**Background**
Molecular biology benches need a quick way to throw droplets and loose solids to the bottom of capped microtubes between pipetting steps. The full-size centrifuge is across the room and often busy. We want a palm-size mini centrifuge with a clear lid that stands beside the pipettes.

**Goals**
- Spin at least six 1.5 or 2 ml tubes at once, loaded in opposite pairs. Take 0.5 ml tubes too.
- Reach at least 6,000 × g at the tip of a 1.5 ml tube.
- Start when the lid is shut. Cut the drive before the lid's front has risen 6 mm, and have the rotor at rest within 6 s.
- Shut with under 20 N and release with one finger at under 10 N. The lid opens at least 85 degrees and stays there.
- Let the rotor be pulled off for cleaning without tools, with under 40 N.
- Stay in place when opposite tubes differ by 0.2 g.

**Constraints**
- Tubes: 10.8 mm body, 13 mm rim, up to 40 mm long. A 1.5 ml tube reaches 38 mm below its rim; a full 2 ml tube weighs about 3.4 g. The 0.5 ml tube has a 7.9 mm body.
- Size, shut: at most 180 mm deep, 170 mm wide and 130 mm high. Mass: at most 1 kg.
- Supply: 220 V, 50 Hz, through a detachable lead for an IEC 60320 C14 inlet, with no separate power unit.
- Use at 5 to 40 °C. Surfaces are wiped with 70% ethanol. Anything added to hold 0.5 ml tubes must bear autoclaving at 121 °C.
- Liquid spilled around the rotor must not reach live parts.
- A tube that breaks up at speed must stay inside.
- The open lid must bear a 10 N push at its free edge while the other hand steadies the body.
- Volume: 10,000 a year.

---

**What 6,000 × g asks for**

A tube tip 43 mm from the axis at 12,000 rpm (1,257 rad/s) sees 1,257² × 0.043 / 9.81 = 6,900 × g. A small brushed motor reaches that speed directly, with no gearing.

The price is load. A full 2 ml tube of 3.4 g, with its centre 32.5 mm out, pulls 0.0034 × 1,257² × 0.0325 = 175 N. Even the permitted 0.2 g mismatch makes a rotating force of 10 N, more than the 8 N that an 820 g machine weighs. So the rotor must be strong, and the drive can't be bolted rigidly to the body.

**Fixed angle, eight places**

A swing-out rotor with its pivots on the same 21.3 mm radius would put the tips about 59 mm out. Air-drag power goes as speed cubed times radius to the fifth. At equal g it would need (59/43)^3.5, or about 3 times the power. Fixed holes at 35 degrees keep the tips at 43 mm; at 45 degrees they would move out to 48 mm and the bowl would have to grow with them.

The holes' mouths lie on a 21.3 mm radius, 16.3 mm apart. Each needs a 14.4 mm seat, so eight is the largest even number that fits. Ten would be only 13.2 mm apart.

The rotor is injection moulded in 30% glass-filled nylon. I estimate peaks of 30 to 40 MPa at the socket fillets with full tubes. ABS yields near 40 MPa, so it is out. The nylon too is weaker when damp or warm and at weld lines, so its fatigue over repeated starts has still to be worked out, and sample rotors spun until they burst. The holes open downward along the rotor's axis, so the mould needs no slides.

**Stacking it into 180 mm**

With the electrics behind the bowl, the 142 mm lid and the inlet's 23 mm depth already take 165 mm, before any board or wall. I put them under the bowl instead. The 38 mm motor hangs in the middle, and the supply board wraps round it in a U, with mains on the arm that has no opening above it. The shut machine is 161.5 mm deep over the release tab and rocker, 152 mm wide and 115 mm high.

**Letting an unbalanced rotor find its own centre**

The motor hangs from a bent steel bracket in four soft silicone grommets of about 6 N/mm each. Some 0.17 kg on 24 N/mm has a natural speed of √(24,000/0.17) = 376 rad/s, or 3,600 rpm. Rocking modes lie higher; I aim to keep them below 9,000 rpm.

At 12,000 rpm the rotor then turns about its centre of mass. A 0.2 g error moves it 0.2 × 32.5 / 170 = 0.04 mm, and the grommets pass on about 1 N. With a whole tube missing, the bracket's corners can meet a collar in the housing after 0.8 mm of sway. Even without contact, 3.4 × 32.5 / 170 = 0.65 mm of sway passes on 24 × 0.65 = 16 N, twice the machine's weight.

The base is a 1.9 mm steel plate of about 260 g, nearly a third of the mass, low down. It is also the earthing point. It stands on four rubber feet.

**A rotor that pulls off but can't wedge**

A threaded knob would be one more loose part, and could be left untightened. The rotor snaps onto a brass hub instead. A slim taper would centre it but jam: at 3.5 degrees the slope is 0.06, well below friction. It would also turn 0.1 mm of scatter in the bore into 0.8 mm of height.

So the rotor sits on a 45 degree seat, where the same scatter moves it 0.05 mm. The 3.5 degree cone above only guides, with 0.1 mm of play a side. Two moulded fingers press under the hub's head with 0.25 mm of preload, and bend 0.5 mm to pass it. Two keys in the hub's flutes carry the torque, 20 W / 1,257 = 0.016 N·m.

**Lid, latch and two switches**

The lid is a 2 mm polycarbonate dome, clear and tough. A loose 3.4 g tube at 41 m/s carries about 3 J.

At the front, the rim pushes a plunger 4.5 mm down onto a microswitch. At the rear, a cam lobe on the hinge arm presses a second. They are in series, so one stuck switch can't keep the motor running with the lid wide open. When the front switch drops back, it also connects a braking resistor across the motor.

A separate sprung latch would add parts and a pivot. I mould the latch into the housing as a leaf 0.8 mm thick. Its barb catches the lid by 0.54 mm. Pressing the tab down turns the leaf 7.5 degrees, and the barb, 6.6 mm below the root, moves back 0.87 mm.

**Keeping spills out of the mains**

The bowl's floor has no hole outside a 7 mm collar round the motor. A polypropylene cone covers the collar, and its rim closes on a ridge. A lip at its top ends 2 mm below the rotor's drip edge and just inside its radius, to turn drips outward. The slots round the plunger, the lobe and the latch stay open, so below them I place only sealed switches, varnished 24 V tracks and drains.

**Making ten thousand a year**

That volume pays for moulds and press tools. The housing is flame-retardant ABS, with slides for the latch, rear openings and pin holes. Lid, rotor, cover, plunger and adapters are moulded too, and need draft. The bracket comes from a progressive die and the plate from a compound die; the bracket's holes must stay clear of its bends, and the plate's well inside its edge. Rubber is compression moulded onto the plate, and the feet are made the same way. The plunger's spring is coiled, and the board is soldered and varnished. The hub is turned, with bore and seat in one chucking so that they run true.

Motor, switches, inlet, rocker, grommets, hinge pins and fasteners are bought.

**Order of assembly**

1. Screw the cover to the housing from below.
2. Join motor, bracket, hub and grommets, and push them up from below. The 12.4 mm hub flange passes the cover's 13.2 mm opening. Add washers and screws.
3. Fit plunger, spring, inlet and rocker.
4. Fit standoffs, earth stud, feet and board to the base. Plug the leads, then screw the base on.
5. Pin the lid and push on the rotor.

**Check against the brief**

- Tubes: met. Eight 11.0 mm holes, and adapters with 8.1 mm holes for 0.5 ml tubes.
- 6,000 × g: 6,900 at 12,000 rpm; the speed with eight full tubes is to be tested.
- Start on shutting: met. With the rocker on, the shut lid holds both switches down.
- Drive cut by 6 mm: met. The plunger is fully up, and its switch free, when the lid's front has risen 4.9 mm.
- Rest within 6 s: to be tested; estimated under 4 s.
- Lid opening: met, 96 degrees, with its weight past the hinge.
- Shutting and release forces: to be tested; estimated at 5 to 15 N and about 4 N.
- Rotor pull-off: to be tested; estimated at 20 to 30 N, but stiff finger roots could take it past 40 N. The force must be worked out with the fingers' curved section, and the 1.1 mm fingers thinned if it comes out too high.
- 0.2 g mismatch: to be tested; about 1 N at full speed against 8 N of weight. The sway peaks on the way up and down, near 3,600 rpm and at the rocking modes; what it passes on there depends on the grommets' damping and must be compared with the feet's grip.
- Size: met, 161.5 × 152 × 115 mm. Mass: met, about 820 g.
- Supply: met, with the converter inside and a C14 inlet.
- Autoclaving: met by the polypropylene adapters, which melt only near 160 °C, against 121 °C.
- Temperature range, ethanol on the lid, spills and a broken tube: to be tested.
- 10 N on the open lid: to be tested. The arms see about 15 MPa, but the heels bear on only some 3 mm of the rear wall. They press it with about 10 × 142 / 7.5 = 190 N together, and the wall's stress under that is not yet worked out.
- Volume: met by the chosen processes.

The weakest piece is the latch leaf. Its fatigue margin and its depth of catch are both small, so it is life-tested first. Before the mould is cut, I must work out the strain at its root and how much of the 0.54 mm catch moulding scatter can take away. Nothing locks the lid until the rotor stops, and nothing senses imbalance; I left both out for simplicity, but a hand could reach the spinning rotor, and a forgotten tube could walk the machine off the bench. Before release the lid needs a lock that opens only with the rotor at rest and a stop button that brakes it, and the drive must cut out when the body shakes. If the front switch sticks, the rear one cuts the drive only at about 25 degrees, so the drive must run only while the lock is closed. Both needs are missed: keeping a hand off the spinning rotor, and stopping the machine before it walks. Still to be worked out are the lock's bolt and solenoid and their room beside the latch, how the board knows that the rotor is at rest, how the lid opens after a power cut, where the stop button sits and how the drive stays off once it is pressed, and, by trial with a tube missing, how much shaking must cut the drive. The model still lacks the lock, its link to the drive, the stop button and the cut-out for shaking. A long 2 ml tube clears the bowl's floor by only about 3 mm.

design.py (build123d, millimetres) builds the pieces and their assembly, and ends with product, the parts list, where each made piece names the folder of its shop programs. Its other words: bodies: what moves as one, the first standing still; joins: how the copies of a body hold; joints: a tree, each at 0 in the pose drawn; after: joints that move first; holds_by: the pair that keeps a setting, or hand, or load; loose: taken away before the rest moves; stops: copies that meet at the end of a range; followers: pushed along until they touch; springs: their two ends; order: each copy with the way it comes from, and how far; show: about six seconds of the product at work; comes_out: pulls right out; along: threaded on before the wire is fixed; beside: lies by the product; tube: a soft hose that may be pinched shut; limbs: a latch, tab or flap that bends as part of its piece; yearly: how many are made in a year; spec: the ratings, loads, sizes and flows of such a product; harnesses: wires and cables with their ends, holds and runs, cut to length. Part 1 of 2:

FILE: design.py
"""Palm-size mini centrifuge: eight 1.5/2 ml tubes at 12,000 rpm, started by shutting the lid."""
from math import cos, radians, sin, sqrt, tan

from build123d import *


wall = 2
UP = (Align.CENTER, Align.CENTER, Align.MIN)
DOWN = (Align.CENTER, Align.CENTER, Align.MAX)

# Housing, heights above the bench
body_r, body_z, body_draft, side_angle, rear_y, corner_r = 76, 7, 6, 5, 74, 7
seat_z, slope_y, slope_angle, edge_r = 46, 25, 6, 0.8
inside_r, blend_r = 1.2, 0.5  # round the corners between the walls; the smaller on the splash wall and the shoulders
deck_r, deck_z, riser_draft = 67, 55, 8
dish_r, floor_r, floor_z = 53, 46.5, 47
collar_r, collar_h = 23, 7  # keeps spills in the dish and stops the swaying drive
ridge_x, ridge_y = 45.7, 60
hinge_y, knuckle_r, pin_d, pin_l, lid_angle = 70, 4, 3, 28, 96
pin_hole, pin_hole_x, knuckle_bore = 2.95, 30, 3.3  # the pin's knurl is 3.2 over its crests
leaf_w, leaf_t, leaf_z, notch_x, notch_z = 18.6, 0.8, 53.8, 14, 38.8  # the notch's sill stops the tab
slit_w = 1
tab_y, tab_z, tab_t, barb_r, barb_z, barb_h, latch_angle = -82, 41.8, 2.4, 69.6, 45.2, 2.6, 7.5
leaf_foot_r, stop_w, stop_l, stop_h = 67.3, 8, 5.8, 0.75  # the leaf thickens toward the tab; a pad under the tab meets the sill
latch_play, pocket_w, pocket_h = 0.6, 11, 3.4
rib_angles = (15, 50, 85)  # ribs that stand on the base plate
splash_x = -36  # wall between the lobe's slot and the mains side
panel_z, inlet_x, rocker_x = 27, -10, 17
inlet_cutout, rocker_cutout = (27.2, 31.2), (19.2, 13)  # IEC 60320 C14 snap-in inlet with fuse drawer, 21 x 15 rocker

# Lid, heights above its rim
dome_r, dome_drop = 71, 2
arm_x0, arm_x1 = 46, 61
arm_h, arm_rib = 7, 3
gusset_h, step_x, step_h = 20, 38.5, 5
lobe_r, lobe_t = 13.5, 3
pad_x, pad_h, tongue_h = 13, 36, 2.5
heel_w, heel_l, heel_t = 14, 9, 3.4  # stop the open lid

# Rotor and hub, heights above the underside of the hub's flange
rotor_z, rotor_turn, places, tilt = 65, 11, 8, 35
rotor_r, skirt_z, crest_r, boss_r, boss_z = 41, 9, 29.2, 10, 13
mouth_r, mouth_z = 21.3, 19
rotor_t, web_r, rim_w, root_r = 4.1, 11.4, 4, 1.6  # a full 2 ml tube pulls 175 N
socket_r, socket_t, relief_r, groove_w, cradle_w = 24, 1.7, 20.8, 1.4, 7.6
socket_d = 11  # hole for 1.5 and 2 ml microtubes
shut_off = 3.5  # lean of the openings where the mould's halves meet
flange_r, flange_t = 6.2, 0.5  # the rotor sits on the flange's 45 degree seat alone, which can't wedge
bore_d, cone_r, cone_angle, cone_play, sleeve_r = 10, 5.5, 3.5, 0.1, 8  # the cone above the seat only guides
finger_z0, finger_z1, finger_t, finger_arc, finger_angle = 2, 17, 1.1, 70, 3.8
bead_z, bead_r, preload, ramp_angle = 11.6, 4.45, 0.25, 40  # the beads press under the hub's head and draw the rotor down
key_w, key_r, key_z = 2.2, 3.9, 8.7
flutes, flute_w, flute_r, flute_z, funnel_r = 6, 2.381, 3.7, 8, 2.3  # 3/32 inch cutter
hub_h, head_r, neck_r, hub_stem_d, hub_stem_l = 13.8, 4.95, 4.25, 8, 4
cover_r, cover_top_r, cover_h = 36, 22.5, 14
cover_t, cover_screw_x, lug_h, lip_r, lip_h = 1.6, 19.5, 4, 6.6, 2
lug_z = floor_z + lug_h - wall

# Drive
motor_d, motor_l, motor_z, motor_holes, shaft_d, shaft_l = 27.7, 38, 55, 16, 3.175, 16
hub_bore, hub_floor = shaft_d - 0.025, motor_z + shaft_l - rotor_z  # 1/8 inch reamer, undersize; the shaft's end bottoms in it
sheet_t, bend_r, hat_w, hat_y, pad_w, pad_r = 1.21, 1.5, 28, 16, 16, 2
boss_hole, screw_hole = 10.2, 2.7
# hollow grommets of about 6 N/mm keep every critical speed of the drive below 9,000 rpm
mount_x, mount_y, grommet_d, grommet_hole, grommet_lip, spigot_d, washer_t = 17, 28, 13, 9.5, 4, 6, 0.8
grommet_h = sheet_t + 2 * grommet_lip
grommet_z = floor_z - wall - grommet_h
hat_h, pad_y = motor_z - grommet_z - grommet_lip, mount_y + pad_w / 2
mounts = [(i * mount_x, j * mount_y) for i in (-1, 1) for j in (-1, 1)]

# Base
skin_t, skin_inset, plate_t, plate_inset = 2, 2.4, 1.9, 4
plate_z = body_z + skin_t
plate_top = plate_z + plate_t
foot_d, stem_d = 17, 6
feet = [(-45, -47), (45, -47), (-61, 51), (61, 51)]
base_screws = [(-58.5, 64.5), (58.5, 64.5), (0, -43)]
standoffs, standoff_h = [(-40, -39), (28, -42), (-49.5, 38), (58, 39)], 10
earth_stud = (-27, 20)
vents = [(12 * cos(radians(a)), 12 * sin(radians(a))) for a in range(0, 360, 45)]
drains = [(-46, 63), (-24, -61)]  # under the lobe's slot and the plunger
plate_holes = [(feet, stem_d), (base_screws, 4), (standoffs, 4.2), ([earth_stud], 4), (vents + drains, 4)]

# Board and lid switches: mains on the right arm, which has no opening above it
board_t, board_z = 1.6, plate_z + standoff_h
board_outline = [(-53.5, 66), (-53.5, -44), (-30, -64.5), (18, -64.5), (45, -50), (64, -30), (64, 58), (27, 58), (27, -33), (-30, -33), (-39, -24), (-39, 66)]
switch_pins = (-8.05, 0.75, 8.05)  # subminiature microswitch, 8.8 + 7.3
lever_x, lever_z, lever_l, lever_t, lever_angle = -8, 10.4, 24, 0.3, 14
rim_switch_r, hinge_switch_y = 53.5, 54.5
plunger_angle, plunger_r, plunger_w, plunger_t, plunger_travel, guide_z = 240, 69.1, 6, 2.6, 4.5, 39.5
plunger_z = board_z + board_t + lever_z + lever_l * sin(radians(lever_angle)) + lever_t * cos(radians(lever_angle))
peg, peg_d, peg_hole = (-3, 5.6), 2.6, 3  # the gap round the peg is narrower than the spring's wire
spring_d, spring_wire, spring_l = 5.5, 0.5, plunger_z - board_z - board_t

# Labware
tube_d, tube_rim, tube_l = 10.8, 13, 38  # 1.5 ml microtube
adapter_flange, adapter_l, adapter_lip, adapter_bore = 14, 12, 1.2, 8.1  # hole for 0.5 ml microtubes
adapters = [(90, -43), (113, -58), (73, -56), (103, -77), (67, -81), (83, -90), (56, -95), (71, -105)]

hinge = Pos(0, hinge_y, seat_z)
lid_place = hinge * Rot(-lid_angle, 0, 0) * Pos(0, -hinge_y, 0)
rotor_place = Pos(0, 0, rotor_z) * Rot(0, 0, rotor_turn)
sockets = [Rot(0, 0, k * 360 / places) * Pos(mouth_r, 0, mouth_z) * Rot(0, -tilt, 0) for k in range(places)]
relief_plane = Plane(Pos(relief_r, 0, skirt_z) * Rot(0, shut_off, 0))
plunger_place = Rot(0, 0, plunger_angle) * Pos(plunger_r, 0, 0)
spring_place = plunger_place * Pos(*peg, board_z + board_t)
board_holes = [(standoffs, 3.2), ([tuple(spring_place.position)[:2]], peg_hole), (base_screws[2:], 9)]
switch_places = [Pos(-arm_x0 - lobe_t / 2, hinge_switch_y, board_z + board_t) * Rot(0, 0, 90),
                 Rot(0, 0, plunger_angle) * Pos(rim_switch_r, 0, board_z + board_t)]
inlet_place, rocker_place = (Pos(x, rear_y, panel_z) * Rot(-90, 0, 0) for x in (inlet_x, rocker_x))
flip = Rot(180, 0, 0)


def turned(*profile, arc=360, towards=0):
    """A profile of (radius, height) revolved about Z, over an arc that is centred on a bearing."""
    with BuildPart() as ring:
        with BuildSketch(Plane.XZ.rotated((0, 0, towards - arc / 2))):
            with BuildLine():
                Polyline(*profile, close=True)
            make_face()
        revolve(revolution_arc=arc)
    return ring.part


def prism(x, y, z, width, depth, height, draft=1):
    """A block that narrows from its face at z, upward or downward."""
    with BuildPart() as block:
        with BuildSketch(Plane((x, y, z), x_dir=(1, 0, 0), z_dir=(0, 0, height))):
            Rectangle(width, depth)
        extrude(amount=abs(height), taper=draft)
    return block.part


def side_x(inset, y):
    return (body_r - inset - y * sin(radians(side_angle))) / cos(radians(side_angle))


def plan(inset, back):
    """The round front, tangent sides and square rear."""
    with BuildSketch() as outline:
        with BuildLine():
            front = CenterArc((0, 0), body_r - inset, 180 - side_angle, 180 + 2 * side_angle)
            Polyline(front @ 1, (side_x(inset, back), back), (-side_x(inset, back), back), front @ 0)
        make_face()
        fillet(outline.vertices().group_by(Axis.Y)[-1], corner_r - inset)
    return outline.sketch


def riser(inset):
    foot, top = notch_z - 4, deck_z - inset
    radius = lambda z: deck_r - inset + (deck_z - z) * tan(radians(riser_draft))
    return turned((0, foot), (radius(foot), foot), (radius(top), top), (0, top))


def housing_form(inset):
    """The solid form of the housing, inset from its outside."""
    round_r = inside_r if inset else edge_r
    with BuildPart() as form:
        with BuildSketch(Plane.XY.offset(body_z)):
            add(plan(inset, rear_y + 15))
        extrude(amount=seat_z - inset - body_z, taper=body_draft)
        rear = Plane((0, rear_y - inset, panel_z), z_dir=(0, 1, 0.012 if inset else 0))
        split(bisect_by=rear, keep=Keep.BOTTOM)
        corners = form.faces().sort_by(Axis.Y)[-1].edges().sort_by(Axis.X)
        fillet([corners[0], corners[-1]], corner_r - inset)
        split(bisect_by=Plane((0, slope_y, seat_z - inset), z_dir=(0, tan(radians(slope_angle)), 1)), keep=Keep.BOTTOM)
        slope, seat = form.faces().sort_by(Axis.Z)[-2:]
        fillet(slope.edges().sort_by(Axis.Y)[1:] + seat.edges().sort_by(Axis.Y)[:-1], round_r)
        with BuildPart() as ridge:
            add(prism(0, ridge_y + 10, seat_z + knuckle_r - inset, 2 * (ridge_x - 0.1 - inset), 20 - 2 * inset, -12, -0.6))
            split(bisect_by=rear, keep=Keep.BOTTOM)
            fillet(ridge.edges().group_by(Axis.Z)[-1].sort_by(Axis.Y)[-1], knuckle_r - inset)
            fillet(ridge.edges().group_by(Axis.Z)[-1].sort_by(Axis.Y)[0], 2.5 - inset)
        add(riser(inset))
        if not inset:
            fillet(form.edges(Select.NEW).filter_by(GeomType.ELLIPSE), blend_r)
        shift = inset / 2
        add(turned((0, floor_z - inset), (floor_r + shift, floor_z - inset), (dish_r + shift, deck_z - inset), (0, deck_z - inset)), mode=Mode.SUBTRACT)
        fillet(form.edges().group_by(Axis.Z)[-1], round_r)
    return form.part


def pilot(d, z0, z1):
    """The cored hole for a thread-forming screw of size d."""
    return turned((0, z0), (0.41 * d, z0), (0.41 * d - (z1 - z0) * 0.009, z1), (0, z1))


def screw_boss(d, z0, z1):
    return turned((0, z0), (d + 0.1, z0), (d + 0.1 + (z1 - z0) * 0.01, z1), (0, z1))


def make_housing():
    ceiling, bite_z = floor_z - wall, plate_top + 15
    shoulder = seat_z - wall - (base_screws[0][1] - slope_y) * tan(radians(slope_angle))
    with BuildPart() as housing:
        add(housing_form(0))
        with BuildPart(mode=Mode.SUBTRACT) as hollow:
            add(housing_form(wall))
            # splash wall with a round root, cheeks of the latch notch, plunger guide, pin lugs and ribs
            add(prism(splash_x, rear_y - 18, plate_top, 1, 36, deck_z - plate_top, -0.5), mode=Mode.SUBTRACT)
            fillet(hollow.edges(Select.NEW).filter_by(lambda edge: edge.bounding_box().max.Z > ceiling), blend_r)
            add(prism(0, -71, seat_z, 2 * notch_x - 1, 10, notch_z - seat_z), mode=Mode.SUBTRACT)
            add(plunger_place * prism(1, 0, seat_z + 4, plunger_t + 5.6, plunger_w + 3.6, guide_z - seat_z - 4), mode=Mode.SUBTRACT)
            for side in (-1, 1):
                add(prism(side * (ridge_x - 7.5), hinge_y + 0.5, seat_z + 3, 14, 7, -6), mode=Mode.SUBTRACT)
                for angle in rib_angles:
                    add(Rot(0, 0, side * angle) * prism(0, -72, plate_top, 1, 5, seat_z - plate_top, -0.5), mode=Mode.SUBTRACT)
        # ridge that centres the cover and closes its rim, and collar round the motor
        with BuildPart():
            with Locations((0, 0, floor_z)):
                add(cover_form(cover_t + 0.05))
                add(turned((cover_r - 5, 0), (cover_r, 0), (cover_r, 1.6), (cover_r - 4.9, 1.6)), mode=Mode.INTERSECT)
        add(turned((0, ceiling), (collar_r + 2, ceiling), (collar_r + 1.8, floor_z + collar_h), (0, floor_z + collar_h)))
        fillet([housing.edges().sort_by_distance((r, 0, floor_z))[0] for r in (collar_r + 2, floor_r)], inside_r)
        add(turned((0, ceiling), (collar_r + 0.1, ceiling), (collar_r, floor_z + lug_h), (collar_r + 0.05, floor_z + collar_h), (0, floor_z + collar_h)), mode=Mode.SUBTRACT)
        # spigots for the drive's grommets, and bosses for the base that are counterbored up to their pilots
        with Locations(*mounts):
            add(screw_boss(2.9, grommet_z, ceiling + 1))
            add(pilot(2.9, grommet_z, ceiling + 0.4), mode=Mode.SUBTRACT)
        for spots, top in ((base_screws[:2], shoulder), (base_screws[2:], ceiling)):
            with Locations(*spots):
                add(screw_boss(3.5, plate_top, top + 1))
                add(turned((0, plate_top), (2.1, plate_top), (1.95, bite_z), (0, bite_z + 1)), mode=Mode.SUBTRACT)
                add(pilot(3.5, bite_z, top + 0.4), mode=Mode.SUBTRACT)
        # lugs for the cover, inside the collar so that the dish has no hole
        with BuildSketch(Plane.XY.offset(lug_z)):
            with GridLocations(2 * cover_screw_x + 1, 0, 2, 1):
                Rectangle(7.5, 9)
            with GridLocations(2 * cover_screw_x, 0, 2, 1):
                Circle(1.65, mode=Mode.SUBTRACT)
        extrude(amount=wall)
        # notch in the seat
        gap_x = leaf_w / 2 + slit_w
        with BuildPart(mode=Mode.SUBTRACT):
            with BuildSketch(Plane.XZ):
                Polygon((0, notch_z), (gap_x, notch_z), (gap_x, seat_z - notch_x + gap_x), (notch_x + 1, seat_z + 1), (0, seat_z + 1), align=None)
                mirror(about=Plane.YZ)
            extrude(amount=body_r)
            add(riser(0), mode=Mode.SUBTRACT)
        # latch leaf: thinned from behind to a round root, freed by round-ended slits, with its tab and barb
        with BuildPart(mode=Mode.SUBTRACT) as relief:
            add(riser(leaf_t))
            split(bisect_by=Plane.XY.offset(leaf_z), keep=Keep.BOTTOM)
            fillet(relief.edges().sort_by(Axis.Z)[-1], wall)
            add(prism(0, -63, notch_z - 1, leaf_w + slit_w, 16, 20), mode=Mode.INTERSECT)
            add(turned((0, notch_z - 1), (leaf_foot_r + 0.1, notch_z - 1), (leaf_foot_r - 0.1, deck_z), (0, deck_z)), mode=Mode.INTERSECT)
        with BuildSketch(Plane.XZ.offset(deck_r - 4.5)) as slits:
            with Locations((0, notch_z)):
                Rectangle(2 * gap_x, leaf_z - 0.1 - notch_z, align=UP[1:])
            with Locations((0, tab_z - tab_t / 2)):
                Rectangle(leaf_w, 20, align=UP[1:], mode=Mode.SUBTRACT)
            fillet(slits.vertices().group_by(Axis.Y)[-1], 0.45 * slit_w)
        extrude(amount=10, mode=Mode.SUBTRACT)
        with BuildPart() as tab:
            with BuildSketch(Plane.XZ.offset(deck_r + 1)):
                with Locations((0, tab_z)):
                    Rectangle(leaf_w - 0.2, tab_t)
            extrude(amount=-tab_y - deck_r - 1, taper=0.6)
            ends = tab.faces().sort_by(Axis.Y)[0].edges().sort_by(Axis.X)
            fillet([ends[0], ends[-1]], 3)
            with BuildSketch(Plane.XZ.offset(deck_r + 1)):
                with Locations((0, tab_z - tab_t / 2)):
                    Rectangle(stop_w, 2 * stop_h)
            extrude(amount=stop_l, taper=0.6)
        # the barb is pointed, so the lid can't rest on it; a pull on the lid draws it further in
        add(turned((deck_r + 0.7, barb_z - 0.4), (barb_r, barb_z), (deck_r + 0.7, barb_z + barb_h), arc=8, towards=-90))
        # openings for the plunger, the lid's lobe, the inlet and the rocker
        with Locations(plunger_place * Pos(0, 0, guide_z)):
            Box(plunger_t + 0.4, plunger_w + 0.4, deck_z - guide_z, align=UP, mode=Mode.SUBTRACT)
        add(prism(-arm_x0 - lobe_t / 2 - 0.2, hinge_y - lobe_r / 2 + 0.2, seat_z, lobe_t + 1, lobe_r + 1.6, -8, 0), mode=Mode.SUBTRACT)
        for place, cutout in ((inlet_place, inlet_cutout), (rocker_place, rocker_cutout)):
            with Locations(place):
                Box(*cutout, 3 * wall, mode=Mode.SUBTRACT)
        # pin holes, open at both ends so that the pins can be driven through, and the recesses on the ridge
        for side in (-1, 1):
            with Locations(hinge * Rot(0, side * 90, 0) * Pos(0, 0, pin_hole_x)):
                Cylinder(pin_hole / 2, pin_l, align=UP, mode=Mode.SUBTRACT)
            with Locations((side * (ridge_x - 6.5), hinge_y - 1.5, seat_z + knuckle_r)):
                Box(9, 2.6, 1.8, mode=Mode.SUBTRACT)
    return housing.part


def dome(radius, foot):
    """The part of the lid's sphere above a height."""
    with BuildPart() as ball:
        with BuildSketch(Plane.XZ):
            with BuildLine():
                rim, top = (sqrt(radius ** 2 - (foot + dome_drop) ** 2), foot), (0, radius - dome_drop)
                RadiusArc(top, rim, radius)
                Polyline(rim, (0, foot), top)
            make_face()
        revolve()
    return ball.part


def catch_pocket(length=4):
    """The pocket inside the lid's front that the barb springs into."""
    with BuildPart() as pocket:
        with Locations((0, -barb_r - 0.8, barb_z - seat_z - latch_play)):
            Box(pocket_w, length, pocket_h, align=(Align.CENTER, Align.MIN, Align.MIN))
    return pocket.part


def rim_step():
    """The room that the lid's rim leaves for the ridge."""
    with BuildPart() as step:
        with BuildSketch(Plane.XZ):
            RectangleRounded(2 * step_x, 2 * step_h, 3)
        extrude(amount=-2 * hinge_y)
    return step.part


def make_lid():
    with BuildPart() as lid:
        # hinge arm: a web between two ribs, ending in a knuckle with a heel
        with BuildSketch() as web:
            Polygon((arm_x0, 10), (dome_r - 1, 10), (arm_x1, hinge_y), (arm_x0, hinge_y), align=None)
        extrude(amount=arm_h, taper=1)
        with BuildSketch(Plane.XY.offset(wall)):
            add(web.sketch)
            offset(amount=-arm_rib)
        extrude(amount=arm_h, taper=-1, mode=Mode.SUBTRACT)
        with BuildSketch(Plane.YZ.offset(arm_x0)):
            with Locations((hinge_y, 0)):
                Circle(knuckle_r)
        extrude(amount=arm_x1 - arm_x0)
        with BuildSketch(Plane.YZ.offset(arm_x0)):
            with Locations(Location((hinge_y, 0), lid_angle - 90)):
                Polygon((0, 0), (knuckle_r - 0.1, 0), (knuckle_r + 0.4, knuckle_r), (heel_l, knuckle_r), (heel_l, knuckle_r + heel_t), (0, knuckle_r + heel_t), align=None)
        extrude(amount=heel_w)
        with BuildPart():  # gusset behind the inner rib
            add(prism(arm_x0 + 1.9, hinge_y - 12, 1, 3.6, 28, gusset_h))
            split(bisect_by=Plane((0, hinge_y + 2, arm_h + 1.5), z_dir=(0, gusset_h - arm_h - 1, 28)), keep=Keep.BOTTOM)
        with BuildSketch():  # haunch that leads the arm into the rim
            Polygon((step_x + 1, 58), (arm_x0 + 6, 47), (arm_x0 + 6, ridge_y - 0.5), (step_x + 1, ridge_y - 0.7), align=None)
        extrude(amount=wall + 1, taper=1)
        with Locations(Pos(0, hinge_y, 0) * Rot(0, 90, 0)):
            Cylinder(knuckle_bore / 2, dome_r, align=UP, mode=Mode.SUBTRACT)
        mirror(about=Plane.YZ)
        add(dome(dome_r, 0))
        # thumb pad, its tongue and its grip ribs
        with BuildPart():
            with BuildSketch(Plane.XZ):
                Polygon((0, -tongue_h), (pad_x - tongue_h, -tongue_h), (pad_x, 0), (pad_x - 0.6, pad_h), (0, pad_h), align=None)
                mirror(about=Plane.YZ)
            extrude(amount=body_r)
            add(dome(dome_r + 1, -4), mode=Mode.INTERSECT)
        for z in range(14, pad_h - 1, 2):
            r = sqrt((dome_r + 0.95) ** 2 - (z + dome_drop) ** 2)
            add(turned((r - 1, z), (r, z), (r - 0.02, z + 1.1), (r - 1, z + 1.1), arc=19, towards=-90))
        add(dome(dome_r - wall, -4), mode=Mode.SUBTRACT)
        # the rim steps over the ridge; catch pocket and its lead-in
        add(rim_step(), mode=Mode.SUBTRACT)
        add(catch_pocket(), mode=Mode.SUBTRACT)
        inside = dome_r - wall
        add(turned((inside - 1, -tongue_h - 1), (inside + 1.3, -tongue_h - 1), (inside - 1, 0.4), arc=12, towards=-90), mode=Mode.SUBTRACT)
        # two blocks on the tongue ride on the riser beside the leaf and limit how far the rim bends it
        land = deck_r + (deck_z - seat_z) * tan(radians(riser_draft)) + 0.05
        for side in (-1, 1):
            add(turned((inside + 0.5, -0.6), (land + 0.2, -0.6), (land, 0), (land - 0.3, 11), (inside + 0.5, 11), arc=1.6, towards=side * 9.4 - 90))
        # cam lobe for the hinge switch
        with BuildPart():
            add(prism(-arm_x0 - lobe_t / 2, hinge_y - 7, wall, lobe_t, 15, -lobe_r - 3, 0.6))
            with Locations(Pos(0, hinge_y, 0) * Rot(0, -90, 0)):
                add(turned((knuckle_r - 1, 0), (lobe_r, 0), (lobe_r, dome_r), (knuckle_r - 1, dome_r)), mode=Mode.INTERSECT)
    return lid.part


def dish_z(r):
    return mouth_z + 0.2 + (r - mouth_r) * tan(radians(tilt))


def sector(r0, r1, arc, z0, z1, draft, corner=0):
    """Two opposite ring sectors on the Y axis."""
    with BuildPart() as pair:
        with BuildSketch(Plane.XY.offset(z0)) as outline:
            Circle(r1)
            Circle(r0, mode=Mode.SUBTRACT)
            reach = 2 * r1 * tan(radians(arc / 2))
            Polygon((0, 0), (reach, 2 * r1), (-reach, 2 * r1), align=None, mode=Mode.INTERSECT)
            if corner:
                fillet(outline.vertices().group_by(Axis.Y)[-1], corner)
        extrude(amount=z1 - z0, taper=draft)
        mirror(about=Plane.XZ)
    return pair.part


def finger_windows():
    """The room round the fingers; its edges lean more where it breaks through the sleeve."""
    with BuildPart() as windows:
        add(flip * sector(4.5, boss_r - 1.3, 106, -boss_z - 1, -skirt_z, 0.6, 1.5))
        extrude(windows.faces().group_by(Axis.Z)[0], skirt_z - finger_z0, taper=shut_off)
    return windows.part


def hub_seat(r):
    """The (radius, height) of a point on the seat between hub and rotor."""
    return r, flange_t + flange_r - r


def cone_at(z):
    return cone_r - (z - hub_seat(cone_r)[1]) * tan(radians(cone_angle))


def cone_z(r):
    return hub_seat(cone_r)[1] + (cone_r - r) / tan(radians(cone_angle))


def sleeve_at(z):
    return sleeve_r + z * tan(radians(shut_off))


def socket_bore():
    """A tube's hole with its lead-in and the flat seat for a rim or an adapter's flange."""
    r = socket_d / 2
    return turned((0, -18), (r, -18), (r, -0.5), (r + 0.5, 0), (adapter_flange / 2 + 0.2, 0), (adapter_flange / 2 + 0.6, 1), (0, 1))


def socket_relief():
    """Opens a slanted hole downward, with round corners, so that it draws along the rotor's axis."""
    with BuildPart() as relief:
        with BuildSketch(relief_plane):
            RectangleRounded(socket_d, socket_d - 0.02, root_r, align=(Align.MIN, Align.CENTER))
        extrude(amount=mouth_z - skirt_z, taper=0.6)
        middle = Plane(sockets[0] * Rot(0, 90, 0))
        split(bisect_by=middle, keep=Keep.BOTTOM)
        with BuildPart():  # a groove of even depth cores out each side of the tube's cradle
            with GridLocations(0, cradle_w + groove_w, 1, 2):
                add(prism(socket_r + 7, 0, skirt_z, 14, groove_w, 9.5, 0.6))
            split(bisect_by=middle.offset(socket_d / 2), keep=Keep.BOTTOM)
    return relief.part


def rotor_socket():
    """The sleeve under the dish that guides a tube and leads its load into the skirt."""
    with BuildPart() as socket:
        with BuildSketch(Plane.XY.offset(skirt_z)):
            SlotCenterPoint((rotor_r, 0), (socket_r, 0), socket_d + 2 * socket_t)
        extrude(amount=mouth_z, taper=-0.6)
        add(turned((boss_r, skirt_z), (rotor_r - 1, skirt_z), (crest_r - 0.2, dish_z(crest_r) - 2.2), (boss_r, dish_z(boss_r) - 1.4)), mode=Mode.INTERSECT)
    return socket.part


def make_rotor():
    r, under = bore_d / 2, rotor_t / cos(radians(tilt))
    waist = (r + 0.05, cone_z(r + 0.05))
    with BuildPart() as rotor:
        # the sleeve ends in a drip edge outside the cover's lip
        with BuildSketch(Plane.XZ) as section:
            root, vault = (sleeve_at(skirt_z), skirt_z), (crest_r - 1, dish_z(crest_r - 1) - under)
            Polygon(waist, hub_seat(cone_r), hub_seat(flange_r + 0.1), (sleeve_r - 0.5, 0), (sleeve_r, 0), root, (web_r, skirt_z), vault,
                    (rotor_r - rim_w, skirt_z), (rotor_r, skirt_z), (rotor_r - 0.1, skirt_z + wall),
                    (crest_r, dish_z(crest_r)), (boss_r + 0.3, dish_z(boss_r + 0.3)), (boss_r, boss_z), (r, boss_z), (r, bead_z), align=None)
            for corner, radius in (((crest_r, dish_z(crest_r)), 4), (vault, 3), (root, 1.5), ((rotor_r, skirt_z + wall), 3)):
                fillet(section.vertices().sort_by_distance((*corner, 0))[0], radius)
        revolve()
        with PolarLocations(0, places):
            add(rotor_socket())
        fillet(rotor.edges(Select.NEW).filter_by(lambda edge: edge.center().Z > skirt_z + 0.1), root_r)
        with Locations(*sockets):
            add(socket_bore(), mode=Mode.SUBTRACT)
        with PolarLocations(0, places):
            add(socket_relief(), mode=Mode.SUBTRACT)
        # two driving keys, pointed to find the hub's flutes
        with BuildSketch(Plane.YZ.offset(key_r), Plane.YZ.offset(-key_r - wall)):
            Polygon((0, key_z), (key_w / 2, key_z + 1.3), (key_w / 2, boss_z), (-key_w / 2, boss_z), (-key_w / 2, key_z + 1.3), align=None)
        extrude(amount=wall)
        # two spring fingers, drawn as moulded, with their beads in the hub by the preload
        add(finger_windows(), mode=Mode.SUBTRACT)
        with BuildPart() as pair:
            foot = cone_at(finger_z0)
            add(turned((foot, finger_z0), (foot + finger_t, finger_z0), (waist[0] + finger_t, waist[1]), (r + finger_t - 0.03, finger_z1),
                       (r + 0.05, finger_z1), (r, bead_z), waist))
            add(sector(r - 1, sleeve_r, finger_arc, finger_z0, finger_z1, 0.5), mode=Mode.INTERSECT)
            fillet(pair.edges().group_by(Axis.Z)[-1].filter_by(GeomType.LINE), 1.5)
        for side in (-90, 90):
            add(turned((bead_r, bead_z), (bead_r + 1, bead_z - 2), (bead_r + 1, bead_z + ramp), arc=40, towards=side))
    return rotor.part


ramp = 1 / tan(radians(ramp_angle))
neck_z, head_z = (bead_z + (r - bead_r - preload) * ramp for r in (neck_r, head_r))
hub_profile = [(hub_stem_d / 2 - 0.3, -hub_stem_l), (hub_stem_d / 2, 0.3 - hub_stem_l), (hub_stem_d / 2, 0),
               (flange_r, 0), hub_seat(flange_r), hub_seat(cone_r - cone_play), (head_r, cone_z(head_r + cone_play)),
               (neck_r, neck_z - 0.5), (neck_r, neck_z), (head_r, head_z), (head_r, head_z + 0.3), (neck_r, hub_h)]


def make_hub():
    with BuildPart() as hub:
        add(turned(*hub_profile, (0, hub_h), (0, hub_floor), (hub_bore / 2, hub_floor), (hub_bore / 2, 0.4 - hub_stem_l), (hub_bore / 2 + 0.4, -hub_stem_l)))
        # flutes for the rotor's keys; their funnels meet in ridges, so the rotor goes on at any angle
        with BuildSketch(Plane.XY.offset(flute_z)):
            with PolarLocations(flute_r + 1, flutes):
                SlotCenterToCenter(2, flute_w)
        extrude(amount=hub_h, mode=Mode.SUBTRACT)
        with Locations((0, 0, hub_h)), PolarLocations(neck_r, flutes):
            Cone(0, funnel_r, funnel_r, align=DOWN, mode=Mode.SUBTRACT)
    return hub.part


def cover_form(inset):
    slope = (cover_r - cover_top_r) / cover_h
    foot = cover_r - inset * sqrt(1 + slope ** 2)
    with BuildPart() as cone:
        Cone(foot, foot - slope * (cover_h - inset), cover_h - inset, align=UP)
        fillet(cone.edges().sort_by(Axis.Z)[-1], 3 - inset)
    return cone.part


def make_motor_cover():
    with BuildPart() as cover:
        add(cover_form(0))
        with BuildPart(mode=Mode.SUBTRACT):
            add(cover_form(cover_t))
            with GridLocations(2 * cover_screw_x, 0, 2, 1):
                add(screw_boss(2.9, lug_h, cover_h), mode=Mode.SUBTRACT)
        with GridLocations(2 * cover_screw_x, 0, 2, 1):
            add(pilot(2.9, lug_h, cover_h - cover_t), mode=Mode.SUBTRACT)
        # lip under the rotor's sleeve that turns drips outward
        with Locations((0, 0, cover_h)):
            Cone(lip_r + 2, lip_r + 0.7, lip_h, align=UP)
        Cone(lip_r + 0.3, lip_r, cover_h + lip_h, align=UP, mode=Mode.SUBTRACT)
    return cover.part


def make_motor_bracket():
    with BuildPart() as bracket:
        with BuildSketch(Plane.YZ) as hat:
            Polygon((0, 0), (hat_y, 0), (hat_y, -hat_h), (pad_y, -hat_h), (pad_y, sheet_t - hat_h),
                    (hat_y + sheet_t, sheet_t - hat_h), (hat_y + sheet_t, sheet_t), (0, sheet_t), align=None)
            for corner, radius in (((hat_y, 0), bend_r), ((hat_y + sheet_t, sheet_t - hat_h), bend_r),
                                   ((hat_y, -hat_h), bend_r + sheet_t), ((hat_y + sheet_t, sheet_t), bend_r + sheet_t)):
                fillet(hat.vertices().sort_by_distance((*corner, 0))[0], radius)
            mirror(about=Plane.YZ)
        extrude(amount=hat_w / 2, both=True)
        with BuildSketch(Plane.XY.offset(-hat_h)):
            with GridLocations(0, 2 * mount_y, 1, 2):
                RectangleRounded(2 * mount_x + pad_w, pad_w, pad_r)
        extrude(amount=sheet_t)
        fillet(bracket.edges(Select.NEW).filter_by(Axis.Z), sheet_t)
        Hole(boss_hole / 2)
        with GridLocations(0, motor_holes, 1, 2):
            Hole(screw_hole / 2)
        with Locations(*mounts):
            Hole(grommet_hole / 2)
    return bracket.part


def make_base_plate():
    with BuildPart() as plate:
        with BuildSketch():
            add(plan(plate_inset, rear_y - plate_inset))
            for spots, d in plate_holes:
                with Locations(*spots):
                    Circle(d / 2, mode=Mode.SUBTRACT)
        extrude(amount=plate_t)
    return plate.part


def make_base_skin():
    with BuildPart() as skin:
        with BuildSketch(Plane.XY.offset(-skin_t)):
            add(plan(skin_inset, rear_y - skin_inset))
            for spots, d in ((feet, stem_d), (base_screws + standoffs + [earth_stud], 8), (vents + drains, 5)):
                with Locations(*spots):
                    Circle(d / 2, mode=Mode.SUBTRACT)
        extrude(amount=skin_t + plate_t)
        extrude(plan(plate_inset, rear_y - plate_inset), plate_t, mode=Mode.SUBTRACT)
    return skin.part


def make_foot():
    neck = plate_top
    with BuildPart() as foot:
        add(turned((0, 0), (foot_d / 2 - 0.8, 0), (foot_d / 2, body_z), (stem_d / 2, body_z), (stem_d / 2, neck), (stem_d / 2 + 0.8, neck),
                   (stem_d / 2 + 0.8, neck + 0.6), (stem_d / 2 - 1, neck + 3), (0, neck + 3)))
        fillet(foot.edges().sort_by(Axis.Z)[0], 2)
    return foot.part


def make_plunger():
    with BuildPart() as plunger:
        add(prism(0, 0, 0, plunger_t, plunger_w, seat_z + plunger_travel - plunger_z, 0.55))
        with Locations((0.5, -plunger_w / 2, 0)):  # toe that stops under the guide and seats the spring
            Box(6.5, 11.6, guide_z - plunger_z, align=(Align.MAX, Align.MIN, Align.MIN))
        with Locations(peg):  # peg that centres the spring, pointed to find its hole in the board
            seat, r = spring_d / 2 - spring_wire - 0.15, peg_d / 2
            add(turned((0, 0), (seat, 0), (seat - 0.1, -2), (r + 0.14, -3), (r, -spring_l - 1), (0.4, -spring_l - 4), (0, -spring_l - 4)))
    return plunger.part


def make_plunger_spring():
    return make_ring(spring_d - 2 * spring_wire, spring_d, spring_l)


def make_adapter():
    r = adapter_bore / 2
    with BuildPart() as adapter:
        add(turned((r, 0), (tube_d / 2 - 0.1, 0), (tube_d / 2, adapter_l - adapter_lip), (adapter_flange / 2, adapter_l - adapter_lip),
                   (adapter_flange / 2, adapter_l), (r + 0.6, adapter_l), (r + 0.11, adapter_l - 0.5)))
    return adapter.part


def make_supply_board():
    with BuildPart() as board:
        with BuildSketch() as outline:
            Polygon(*board_outline, align=None)
            fillet(outline.vertices(), 1)
            for spots, d in board_holes:
                with Locations(*spots):
                    Circle(d / 2, mode=Mode.SUBTRACT)
        extrude(amount=board_t)
    return board.part


# Bought parts


def make_tube():
    r, cone = tube_d / 2, 18 - tube_l
    with BuildPart() as tube:
        add(turned((0, -tube_l), (1.6, -tube_l), (r - 0.1, cone), (r, 0), (tube_rim / 2, 0), (tube_rim / 2, 1.2), (0, 1.2)))
        fillet(tube.edges().sort_by(Axis.Z)[0], 1.5)
        add(turned((0, 1.2 - tube_l), (1, 1.2 - tube_l), (r - 0.9, cone), (r - 0.9, 1.2), (0, 1.2)), mode=Mode.SUBTRACT)
        with BuildSketch(Plane.XY.offset(1.2)):  # cap with its lip and plug
            Circle(tube_rim / 2 - 0.1)
            Polygon((-9.5, -2.4), (-3.8, -5), (-3.8, 5), (-9.5, 2.4), align=None)
        extrude(amount=1)
        Cylinder(r - 0.8, 3)
        with Locations((0, 0, -0.7)):
            Cylinder(r - 1.6, 3, align=UP, mode=Mode.SUBTRACT)
        with BuildSketch(Plane.XZ):  # hinge strap
            with Locations((7.7, 1.15)):
                SlotOverall(4.6, 2)
                SlotOverall(3.4, 0.9, mode=Mode.SUBTRACT)
        extrude(amount=2, both=True)
    return tube.part


def make_motor():
    with BuildPart() as motor:
        Cylinder(motor_d / 2, motor_l, align=DOWN)
        with Locations((0, 0, 2.6)):
            Cylinder(5, motor_l + 5.2, align=DOWN)
        Hole(shaft_d / 2 + 0.02)
        with GridLocations(0, motor_holes, 1, 2):
            Hole(1.25, 4.5)
        with Locations((0, 0, -motor_l)), GridLocations(22, 0, 2, 1):
            Box(0.5, 2.8, 4, align=DOWN)
    return motor.part


def make_pin(d, z0, z1):
    with BuildPart() as pin:
        with Locations((0, 0, z0)):
            Cylinder(d / 2, z1 - z0, align=UP)
        chamfer(pin.edges().filter_by(GeomType.CIRCLE), 0.6)
    return pin.part


def make_motor_shaft():
    """Its rear end stands out of the bearing and rests on the anvil while the hub is pressed on."""
    return make_pin(shaft_d, -motor_l - 3.4, shaft_l)


def make_microswitch():
    with BuildPart() as switch:
        Box(19.8, 6.4, lever_z - 0.8, align=UP)
        with Locations((lever_x, 0, lever_z)):
            with GridLocations(0, 5.1, 1, 2):
                Box(3, 1.3, 2.6)
            Cylinder(0.62, 7, rotation=(90, 0, 0), mode=Mode.SUBTRACT)
    return switch.part


def make_switch_lever():
    with BuildPart() as lever:
        with Locations(Pos(lever_x, 0, lever_z) * Rot(0, -lever_angle, 0)):
            Box(lever_l, 3.6, lever_t, align=(Align.MIN, Align.CENTER, Align.MIN))
            Cylinder(0.6, 6.2, rotation=(90, 0, 0))
    return lever.part


# IEC 60320 C14: seen from outside with earth uppermost, line is on the left; its tab lies behind the fuse
inlet_pins = {"L": (7, -3), "N": (-7, -3), "E": (0, -7)}
inlet_lugs = {**inlet_pins, "L": (7, 9)}


def make_inlet():
    with BuildPart() as inlet:
        Box(30.5, 34, 2.5, align=UP)
        Box(inlet_cutout[0] - 0.2, inlet_cutout[1] - 0.2, 16, align=DOWN)
        with Locations((0, 0, -wall - 0.1)):
            Box(inlet_cutout[0] + 1, 8, 2, align=DOWN)
        with BuildSketch(Plane.XY.offset(-14.5)) as mouth:
            with Locations((0, -5)):
                Rectangle(24, 16)
            chamfer(mouth.vertices().group_by(Axis.Y)[0], 4.5)
        extrude(amount=17, mode=Mode.SUBTRACT)
        with BuildSketch(Plane.XY.offset(1)):  # fuse drawer
            with Locations((0, 9.5)):
                Rectangle(25, 10)
                Rectangle(24, 9, mode=Mode.SUBTRACT)
        extrude(amount=2, mode=Mode.SUBTRACT)
        with Locations(*[(x, y, -23) for x, y in inlet_lugs.values()]):
            Box(0.8, 4.8, 8, align=UP)
        for name, (x, y) in inlet_pins.items():
            with Locations((x, y, -15)):
                Box(2, 4, 15.5 if name == "E" else 12.5, align=UP)
    return inlet.part


def make_power_switch():
    with BuildPart() as switch:
        Box(21, 15, 2, align=UP)
        Box(rocker_cutout[0] - 0.2, rocker_cutout[1] - 0.2, 11, align=DOWN)
        with Locations((0, 0, -wall - 0.1)):
            Box(rocker_cutout[0] + 1, 6, 2, align=DOWN)
        with GridLocations(7, 0, 2, 1):
            Box(0.8, 4.8, 17, align=DOWN)
        Box(16.6, 10.2, 8, mode=Mode.SUBTRACT)
    return switch.part


def make_rocker():
    with BuildPart() as rocker:
        with BuildSketch(Plane.XZ):
            Polygon((-7.5, -0.5), (7.5, -3), (7.5, 2.5), (0, 3), (-5.8, 5.5), align=None)
        extrude(amount=5.05, both=True)
    return rocker.part


def make_grommet():
    """As fitted, squeezed from 10 to the spigot's length."""
    r, neck, bore, skin = grommet_d / 2, grommet_hole / 2, spigot_d / 2, 0.9
    half = [(bore, 0), (r - 1.5, 0), (r, 1.5), (r, grommet_lip), (neck, grommet_lip), (neck, grommet_h / 2), (neck - skin, grommet_h / 2),
            (neck - skin, grommet_lip - skin), (r - skin, grommet_lip - skin), (r - skin, 1.9), (r - 1.9, skin), (bore, skin)]
    with BuildPart() as grommet:
        add(turned(*half))
        mirror(about=Plane.XY.offset(grommet_h / 2))
    return grommet.part


def make_ring(bore, d, height):
    return turned((bore / 2, 0), (d / 2, 0), (d / 2, height), (bore / 2, height))


def make_screw(d, length, head, height):
    with BuildPart() as screw:
        add(turned((0, -length), (d / 2, -length), (d / 2, 0), (head / 2, 0), (head / 2, height / 2), (head / 3, height), (0, height)))
    return screw.part


def make_nut():
    with BuildPart() as nut:
        with BuildSketch():
            RegularPolygon(3.5, 6, major_radius=False)
            Circle(2, mode=Mode.SUBTRACT)
        extrude(amount=3.2)
    return nut.part

tube_places = {"Pink tube": (0, 1, 3, 4, 6), "Blue tube": (5, 7, 2)}

if __name__ == "__main__":
    tube, adapter, foot, grommet = make_tube(), make_adapter(), make_foot(), make_grommet()
    assembly = Compound(children=[
        Location() * make_housing(),  # Housing-1
        lid_place * make_lid(),  # Lid-1
        *[hinge * Rot(0, side, 0) * make_pin(pin_d, arm_x1 - pin_l, arm_x1) for side in (-90, 90)],  # Hinge pin
        rotor_place * make_rotor(),  # Rotor-1
        rotor_place * make_hub(),  # Hub-1
        *[rotor_place * sockets[k] * tube for k in tube_places["Pink tube"]],  # Pink tube
        *[rotor_place * sockets[k] * tube for k in tube_places["Blue tube"]],  # Blue tube
        *[Pos(x, y, 0) * adapter for x, y in adapters],  # Adapter
        Pos(0, 0, floor_z) * make_motor_cover(),  # Motor cover-1
        *[Pos(side * cover_screw_x, 0, lug_z) * flip * make_screw(2.9, 9.5, 5.5, 2.4) for side in (-1, 1)],  # Cover screw
        Pos(0, 0, motor_z) * make_motor(),  # Motor-1
        Pos(0, 0, motor_z) * make_motor_shaft(),  # Motor shaft-1
        Pos(0, 0, motor_z) * make_motor_bracket(),  # Motor bracket-1
        *[Pos(0, side * motor_holes / 2, motor_z + sheet_t) * make_screw(2.5, 4, 5, 2.1) for side in (-1, 1)],  # Motor screw
        *[Pos(x, y, grommet_z) * grommet for x, y in mounts],  # Grommet
        *[Pos(x, y, grommet_z - washer_t) * make_ring(3.2, 12, washer_t) for x, y in mounts],  # Mount washer
        *[Pos(x, y, grommet_z - washer_t) * flip * make_screw(2.9, 9.5, 5.5, 2.4) for x, y in mounts],  # Mount screw
        plunger_place * Pos(0, 0, plunger_z) * make_plunger(),  # Plunger-1
        spring_place * make_plunger_spring(),  # Plunger spring-1
        Pos(0, 0, board_z) * make_supply_board(),  # Supply board-1
        *[place * make_microswitch() for place in switch_places],  # Microswitch
        *[place * make_switch_lever() for place in switch_places],  # Switch lever
        *[Pos(x, y, plate_z) * make_ring(3, 4.2, standoff_h) for x, y in standoffs],  # Standoff
        *[Pos(x, y, board_z + board_t) * make_screw(3, 6, 5.6, 2.4) for x, y in standoffs],  # Board screw
        inlet_place * make_inlet(),  # Mains inlet-1
        rocker_place * make_power_switch(),  # Power switch-1
        rocker_place * make_rocker(),  # Rocker-1
        Pos(0, 0, plate_z) * make_base_plate(),  # Base plate-1
        Pos(0, 0, plate_z) * make_base_skin(),  # Base skin-1
        *[Pos(x, y, 0) * foot for x, y in feet],  # Foot
        *[Pos(x, y, plate_z) * flip * make_screw(3.5, 25, 6.6, 2.9) for x, y in base_screws],  # Base screw
        Pos(*earth_stud, plate_z) * make_ring(0, 4, 10),  # Earth stud-1
        Pos(*earth_stud, plate_top) * make_ring(4.3, 8, washer_t),  # Earth washer-1
        Pos(*earth_stud, plate_top + washer_t) * make_nut(),  # Earth nut-1
    ])


def copies(name, count):
    return [f"{name}-{k + 1}" for k in range(count)]


def at(place, *point):
    return (place * Pos(*point)).position


tubes = {f"{name}-{n + 1}": rotor_place * sockets[k] for name, ks in tube_places.items() for n, k in enumerate(ks)}
front_tube, fingers = "Blue tube-1", {"front finger": -1, "rear finger": 1}
riders = [tube for tube in tubes if tube != front_tube]
rotor_grip, tube_grip, lid_grip = at(rotor_place, rotor_r, 0, skirt_z + 1), at(tubes[front_tube], 0, 0, 1.5), at(lid_place, 0, -dome_r - 1, -tongue_h + 0.5)
inlet_tabs = {pin: {"on": "Mains inlet-1", "by": "spade 4.8", "at": at(inlet_place, x, y, -20), "out": [0, -1, 0]} for pin, (x, y) in inlet_lugs.items()}
rocker_tabs = [{"on": "Power switch-1", "by": "spade 4.8", "at": at(rocker_place, x, 0, -14), "out": [0, -1, 0]} for x in (-3.5, 3.5)]
above, below, behind = [0, 0, 1], [0, 0, -1], [0, 1, 0]
MOTOR = "DC motor 385, 24 V 20 W 12000 rpm, 3.175 shaft"
MICROSWITCH = "sealed changeover microswitch IP67 with lever, 20 x 6.4, PCB pins, 30 V 5 A, 0.4 N"
ROCKER = "snap-in rocker switch 21 x 15, 250 V 6 A, 4 N"
TUBE = {"bought": "microtube 1.5 ml with snap cap", "material": "PP medical", "grams": 1, "prop": True}

product = {
    "name": "Mini centrifuge",
    "yearly": 10000,
    "pieces": {
        "Housing": {"folder": "housing", "material": "ABS V0", "finish": "#e6d200 plastic"},
        "Lid": {"folder": "lid", "material": "PC", "finish": "clear"},
        "Rotor": {"folder": "rotor", "material": "PA6-GF30", "finish": "#0cb040 plastic"},
        "Hub": {"folder": "hub", "material": "brass C360", "finish": "blackened brass"},
        "Motor cover": {"folder": "motor_cover", "material": "PP", "finish": "#168a24 plastic"},
        "Adapter": {"folder": "adapter", "material": "PP", "finish": "#14a838 plastic"},
        "Plunger": {"folder": "plunger", "material": "acetal (POM)", "finish": "black plastic"},
        "Plunger spring": {"folder": "plunger_spring", "material": "stainless spring steel 301", "finish": "stainless steel"},
        "Motor bracket": {"folder": "motor_bracket", "material": "galvanised steel DX51D", "finish": "zinc steel"},
        "Base plate": {"folder": "base_plate", "material": "galvanised steel DX51D", "finish": "zinc steel"},
        "Base skin": {"folder": "base_skin", "material": "rubber EPDM", "finish": "black rubber"},
        "Foot": {"folder": "foot", "material": "rubber EPDM", "finish": "black rubber"},
        "Supply board": {"folder": "supply_board", "material": "FR4", "finish": "green plastic"},
        "Pink tube": {**TUBE, "finish": "#e8507c translucent plastic"},
        "Blue tube": {**TUBE, "finish": "#3cb4d2 translucent plastic"},
        "Motor": {"bought": MOTOR, "finish": "zinc steel", "material": "steel", "grams": 72,
                  "threads": [{"male": False, "d": 2.5, "pitch": 0.45, "from": [0, y, 0], "to": [0, y, -4.5]} for y in (-motor_holes / 2, motor_holes / 2)]},
        "Motor shaft": {"bought": MOTOR, "finish": "steel", "material": "steel", "grams": 4},
        "Microswitch": {"bought": MICROSWITCH, "finish": "black plastic", "grams": 1.5},
        "Switch lever": {"bought": MICROSWITCH, "finish": "stainless steel", "grams": 0.2},
        "Power switch": {"bought": ROCKER, "finish": "black plastic", "material": "PA6 V0", "grams": 4},
        "Rocker": {"bought": ROCKER, "finish": "black plastic", "material": "PA6 V0", "grams": 1},
        "Mains inlet": {"bought": "IEC 60320 C14 snap-in mains inlet, 250 V 10 A, with 5 x 20 fuse T1A in a drawer", "finish": "black plastic", "material": "PA6 V0", "grams": 15},
        "Grommet": {"bought": "hollow damper grommet 6 x 13 x 10 for a 9.5 hole, 30 Shore A", "finish": "black rubber", "material": "silicone", "grams": 0.6},
        "Mount washer": {"bought": "mudguard washer 3.2 x 12 x 0.8", "finish": "zinc steel", "material": "steel", "grams": 0.7},
        "Hinge pin": {"bought": "hardened knurled pin 3 x 28", "finish": "stainless steel", "material": "stainless steel 420", "grams": 1.6},
        "Cover screw": {"bought": "TAPPING 2.9x9.5"},
        "Motor screw": {"bought": "ISO7045 M2.5x4"},
        "Mount screw": {"bought": "TAPPING 2.9x9.5"},
        "Standoff": {"bought": "STANDOFF M3x10"},
        "Board screw": {"bought": "ISO7045 M3x6"},
        "Base screw": {"bought": "TAPPING 3.5x25"},
        "Earth stud": {"bought": "STUD M4x10"},
        "Earth washer": {"bought": "serrated lock washer 4.3 x 8 (DIN 6798 A)", "finish": "zinc steel", "material": "spring steel", "grams": 0.2},
        "Earth nut": {"bought": "ISO4032 M4"},
    },
    "bodies": {
        "frame": ["Housing-1"], "lid": ["Lid-1"], "spindle": ["Motor shaft-1", "Hub-1"], "rotor": ["Rotor-1", *riders], "plunger": ["Plunger-1"],
        "hinge lever": ["Switch lever-1"], "rim lever": ["Switch lever-2"], "rocker": ["Rocker-1"], "tube": [front_tube],
    },
    "joins": [
        ["Hub-1", "Motor shaft-1", "press"], ["Base skin-1", "Base plate-1", "overmould"],
        ["Mains inlet-1", "Housing-1", "snap"], ["Power switch-1", "Housing-1", "snap"],
        *[[tube, "Rotor-1", "rests"] for tube in riders],
        *[[pin, "Housing-1", "press"] for pin in copies("Hinge pin", 2)],
        *[[post, "Base plate-1", "press"] for post in copies("Standoff", 4) + ["Earth stud-1"]],
        *[[foot, "Base plate-1", "snap"] for foot in copies("Foot", 4)],
        *[[grommet, "Motor bracket-1", "snap"] for grommet in copies("Grommet", 4)],
        *[[screw, "Motor-1", "glue"] for screw in copies("Motor screw", 2)],  # thread locker
        *[[screw, post, "glue"] for screw, post in zip(copies("Board screw", 4), copies("Standoff", 4))],  # thread locker
        *[[switch, "Supply board-1", "solder"] for switch in copies("Microswitch", 2)],
    ],
    "joints": [
        {"name": "lid", "type": "hinge", "on": "frame", "moves": "lid", "at": hinge.position, "axis": [1, 0, 0], "range": [0, lid_angle],
         "after": {"latch": latch_angle}, "holds_by": ["Housing-1", "Lid-1"]},  # on shutting, the rim itself cams the latch aside
        {"name": "spindle", "type": "hinge", "on": "frame", "moves": "spindle", "at": [0, 0, motor_z], "axis": above},
        {"name": "rotor", "type": "slide", "on": "spindle", "moves": "rotor", "at": rotor_place.position, "axis": above, "range": [0, 15], "comes_out": True,
         "holds_by": ["Rotor-1", "Hub-1"]},  # its fingers snap under the hub's head
        {"name": "tube", "type": "slide", "on": "rotor", "moves": "tube", "at": tubes[front_tube].position, "axis": tubes[front_tube].z_axis.direction, "range": [0, 180], "loose": True},
        {"name": "plunger", "type": "slide", "on": "frame", "moves": "plunger", "at": at(plunger_place, 0, 0, seat_z), "axis": below, "range": [0, plunger_travel]},
        *[{"name": name, "type": "hinge", "on": "frame", "moves": name, "at": at(place, lever_x, 0, lever_z), "axis": place.y_axis.direction, "range": [0, lever_angle]}
          for name, place in zip(("hinge lever", "rim lever"), switch_places)],
        {"name": "power", "type": "hinge", "on": "frame", "moves": "rocker", "at": rocker_place.position, "axis": above, "range": [0, 20], "holds_by": ["Rocker-1", "Power switch-1"]},
    ],
    "limbs": [{"name": "latch", "of": "Housing-1", "box": [[-leaf_w / 2 - 0.3, tab_y - 1, notch_z + 0.5], [leaf_w / 2 + 0.3, 3 - deck_r, leaf_z - wall]],
               "at": [0, -deck_r, leaf_z - wall], "axis": [1, 0, 0], "range": [0, latch_angle]},
              *[{"name": name, "of": "Rotor-1", "box": [[-4.2, side * 5.5 - 1.7, finger_z0 + 0.2], [4.2, side * 5.5 + 1.7, finger_z1 + 1]],
                 "at": at(rotor_place, 0, side * (cone_at(finger_z0) + finger_t / 2), finger_z0), "axis": rotor_place.x_axis.direction * -side, "range": [0, finger_angle]}
                for name, side in fingers.items()]],
    "stops": [{"joint": "lid", "at": end, "between": ["Lid-1", "Housing-1"]} for end in (0, lid_angle)]
             + [{"joint": "rotor", "at": 0, "between": ["Rotor-1", "Hub-1"]}, {"joint": "plunger", "at": 0, "between": ["Plunger-1", "Housing-1"]}],
    "followers": [
        {"joint": "plunger", "between": ["Plunger-1", "Lid-1"], "toward": -1},
        {"joint": "rim lever", "between": ["Switch lever-2", "Plunger-1"], "toward": -1},
        {"joint": "hinge lever", "between": ["Switch lever-1", "Lid-1"], "toward": -1},
        *[{"joint": finger, "between": [finger, "Hub-1"], "toward": -1} for finger in fingers],
    ],
    "springs": [{"copy": "Plunger spring-1", "from": ["frame", spring_place.position], "to": ["plunger", at(spring_place, 0, 0, spring_l)]}],
    "beside": copies("Adapter", 8),
    "order": [
        {"put": ["Housing-1"]},
        {"put": ["Motor cover-1"], "from": above, "travel": 30},
        {"put": copies("Cover screw", 2), "from": below, "travel": 50},
        {"group": "drive", "steps": [
            {"put": ["Motor-1", "Motor shaft-1"]},
            {"put": ["Motor bracket-1"], "from": above, "travel": 45},
            {"put": copies("Motor screw", 2), "from": above, "travel": 25},
            {"put": ["Hub-1"], "from": above, "travel": 20},
            {"put": copies("Grommet", 4), "from": below, "travel": 30}]},
        {"put": ["@drive"], "from": below, "travel": 80},
        {"put": copies("Mount washer", 4), "from": below, "travel": 40},
        {"put": copies("Mount screw", 4), "from": below, "travel": 50},
        {"put": ["Plunger-1"], "from": below, "travel": 50},
        {"put": ["Plunger spring-1"], "from": below, "travel": 35},
        {"put": ["Mains inlet-1"], "from": behind, "travel": 30},
        {"put": ["Power switch-1", "Rocker-1"], "from": behind, "travel": 30},
        {"group": "base", "steps": [
            {"put": ["Base plate-1"]},
            {"put": ["Base skin-1"], "from": below, "travel": 10},
            {"put": copies("Standoff", 4) + ["Earth stud-1"], "from": below, "travel": 20},
            {"put": copies("Foot", 4), "from": below, "travel": 15},
            {"group": "board", "steps": [
                {"put": ["Supply board-1"]},
                *[{"put": [f"Microswitch-{n}", f"Switch lever-{n}"], "from": above, "travel": 10} for n in (1, 2)]]},
            {"put": ["@board"], "from": above, "travel": 20},
            {"put": copies("Board screw", 4), "from": above, "travel": 35},
            {"put": ["Earth washer-1"], "from": above, "travel": 35},
            {"put": ["Earth nut-1"], "from": above, "travel": 35}]},
        {"put": ["@base"], "from": below, "travel": 45},
        {"put": copies("Base screw", 3), "from": below, "travel": 25},
        {"put": ["Lid-1"], "from": above, "travel": 60},
        {"put": ["Hinge pin-1"], "from": [-1, 0, 0], "travel": 45},
        {"put": ["Hinge pin-2"], "from": [1, 0, 0], "travel": 45},
        {"put": ["Rotor-1"], "from": above, "travel": 30},
        *[{"put": [tube], "from": place.z_axis.direction, "travel": 42} for tube, place in tubes.items()],
        {"put": copies("Adapter", 8), "from": above, "travel": 20},
    ],
    "show": [
        {"move": {"power": 20}, "seconds": 0.4},
        {"move": {"lid": lid_angle - 2}, "seconds": 1.1},
        {"move": {"latch": latch_angle}, "seconds": 0.1},
        {"move": {"lid": lid_angle}, "seconds": 0.1},
        {"move": {"latch": 0}, "seconds": 0.1},
        {"move": {"spindle": 2160}, "seconds": 2.6},
        {"move": {"latch": latch_angle}, "seconds": 0.3},
        {"move": {"lid": 0}, "seconds": 1.1},
        {"move": {"latch": 0, "tube": tube_l}, "seconds": 0.7},
    ],
    # the leads are long enough for the base to stand open on its rear edge while they are plugged
    "harnesses": [
        {"name": "Live link", "after": "Power switch-1", "ends": {"inlet": inlet_tabs["L"], "rocker": rocker_tabs[0]},
         "runs": [{"via": ["inlet", 48, "rocker"], "cover": "sleeve"}], "wires": [["L", "inlet.1", "rocker.1", "0.5 mm2 brown", 0.2]]},
        {"name": "Mains", "after": "Power switch-1", "ends": {"inlet": inlet_tabs["N"], "rocker": rocker_tabs[1], "board": {"board": "Supply board-1", "ref": "J1"}},
         "runs": [{"via": ["rocker", 100, [14, 40, 36], [4, 52, 42], [16, 60, 46], [34, 50, 49], "board"], "cover": "sleeve"},  # second insulation beside the unearthed 24 V drive
                  {"via": ["inlet", 120, [-20, 28, 26], [0, 24, 16], [22, 33, 20], [25, 44, 36], "board"], "cover": "sleeve"}],
         "wires": [["L", "rocker.1", "board.1", "0.5 mm2 brown", 0.2], ["N", "inlet.1", "board.3", "0.5 mm2 blue", 0.2]]},
        {"name": "Earth", "after": "Board screw-4",
         "ends": {"inlet": inlet_tabs["E"], "stud": {"on": "Earth stud-1", "by": "ring M4", "at": [*earth_stud, plate_top], "out": [0, -1, 0], "row": above}},
         "runs": [["inlet", 120, [-12, 24, 29], [-30, 8, 34], [-32, -18, 26], "stud"]], "wires": [["PE", "inlet.1", "stud.1", "0.75 mm2 green-yellow"]]},
        {"name": "Motor", "after": "Hub-1",
         "ends": {"motor": {"on": "Motor-1", "by": "solder", "at": [0, 0, motor_z - motor_l - 2.5], "out": [0, -1, 0], "row": [1, 0, 0], "pitch": 22},
                  "board": {"board": "Supply board-1", "ref": "J2"}},
         "holds": {"can": {"tie": "Motor-1", "at": [0, -motor_d / 2 - 1.3, motor_z - motor_l + 8], "along": above}},
         "runs": [["motor", 24, "can", 130, [0, -32, 34], [20, -42, 38], [10, -56, 40], [-14, -52, 42], "board"]],
         "wires": [["DRIVE", "board.1", "motor.1", "AWG24 red", 0.9], ["RETURN", "board.2", "motor.2", "AWG24 black", 0.9]]},
    ],
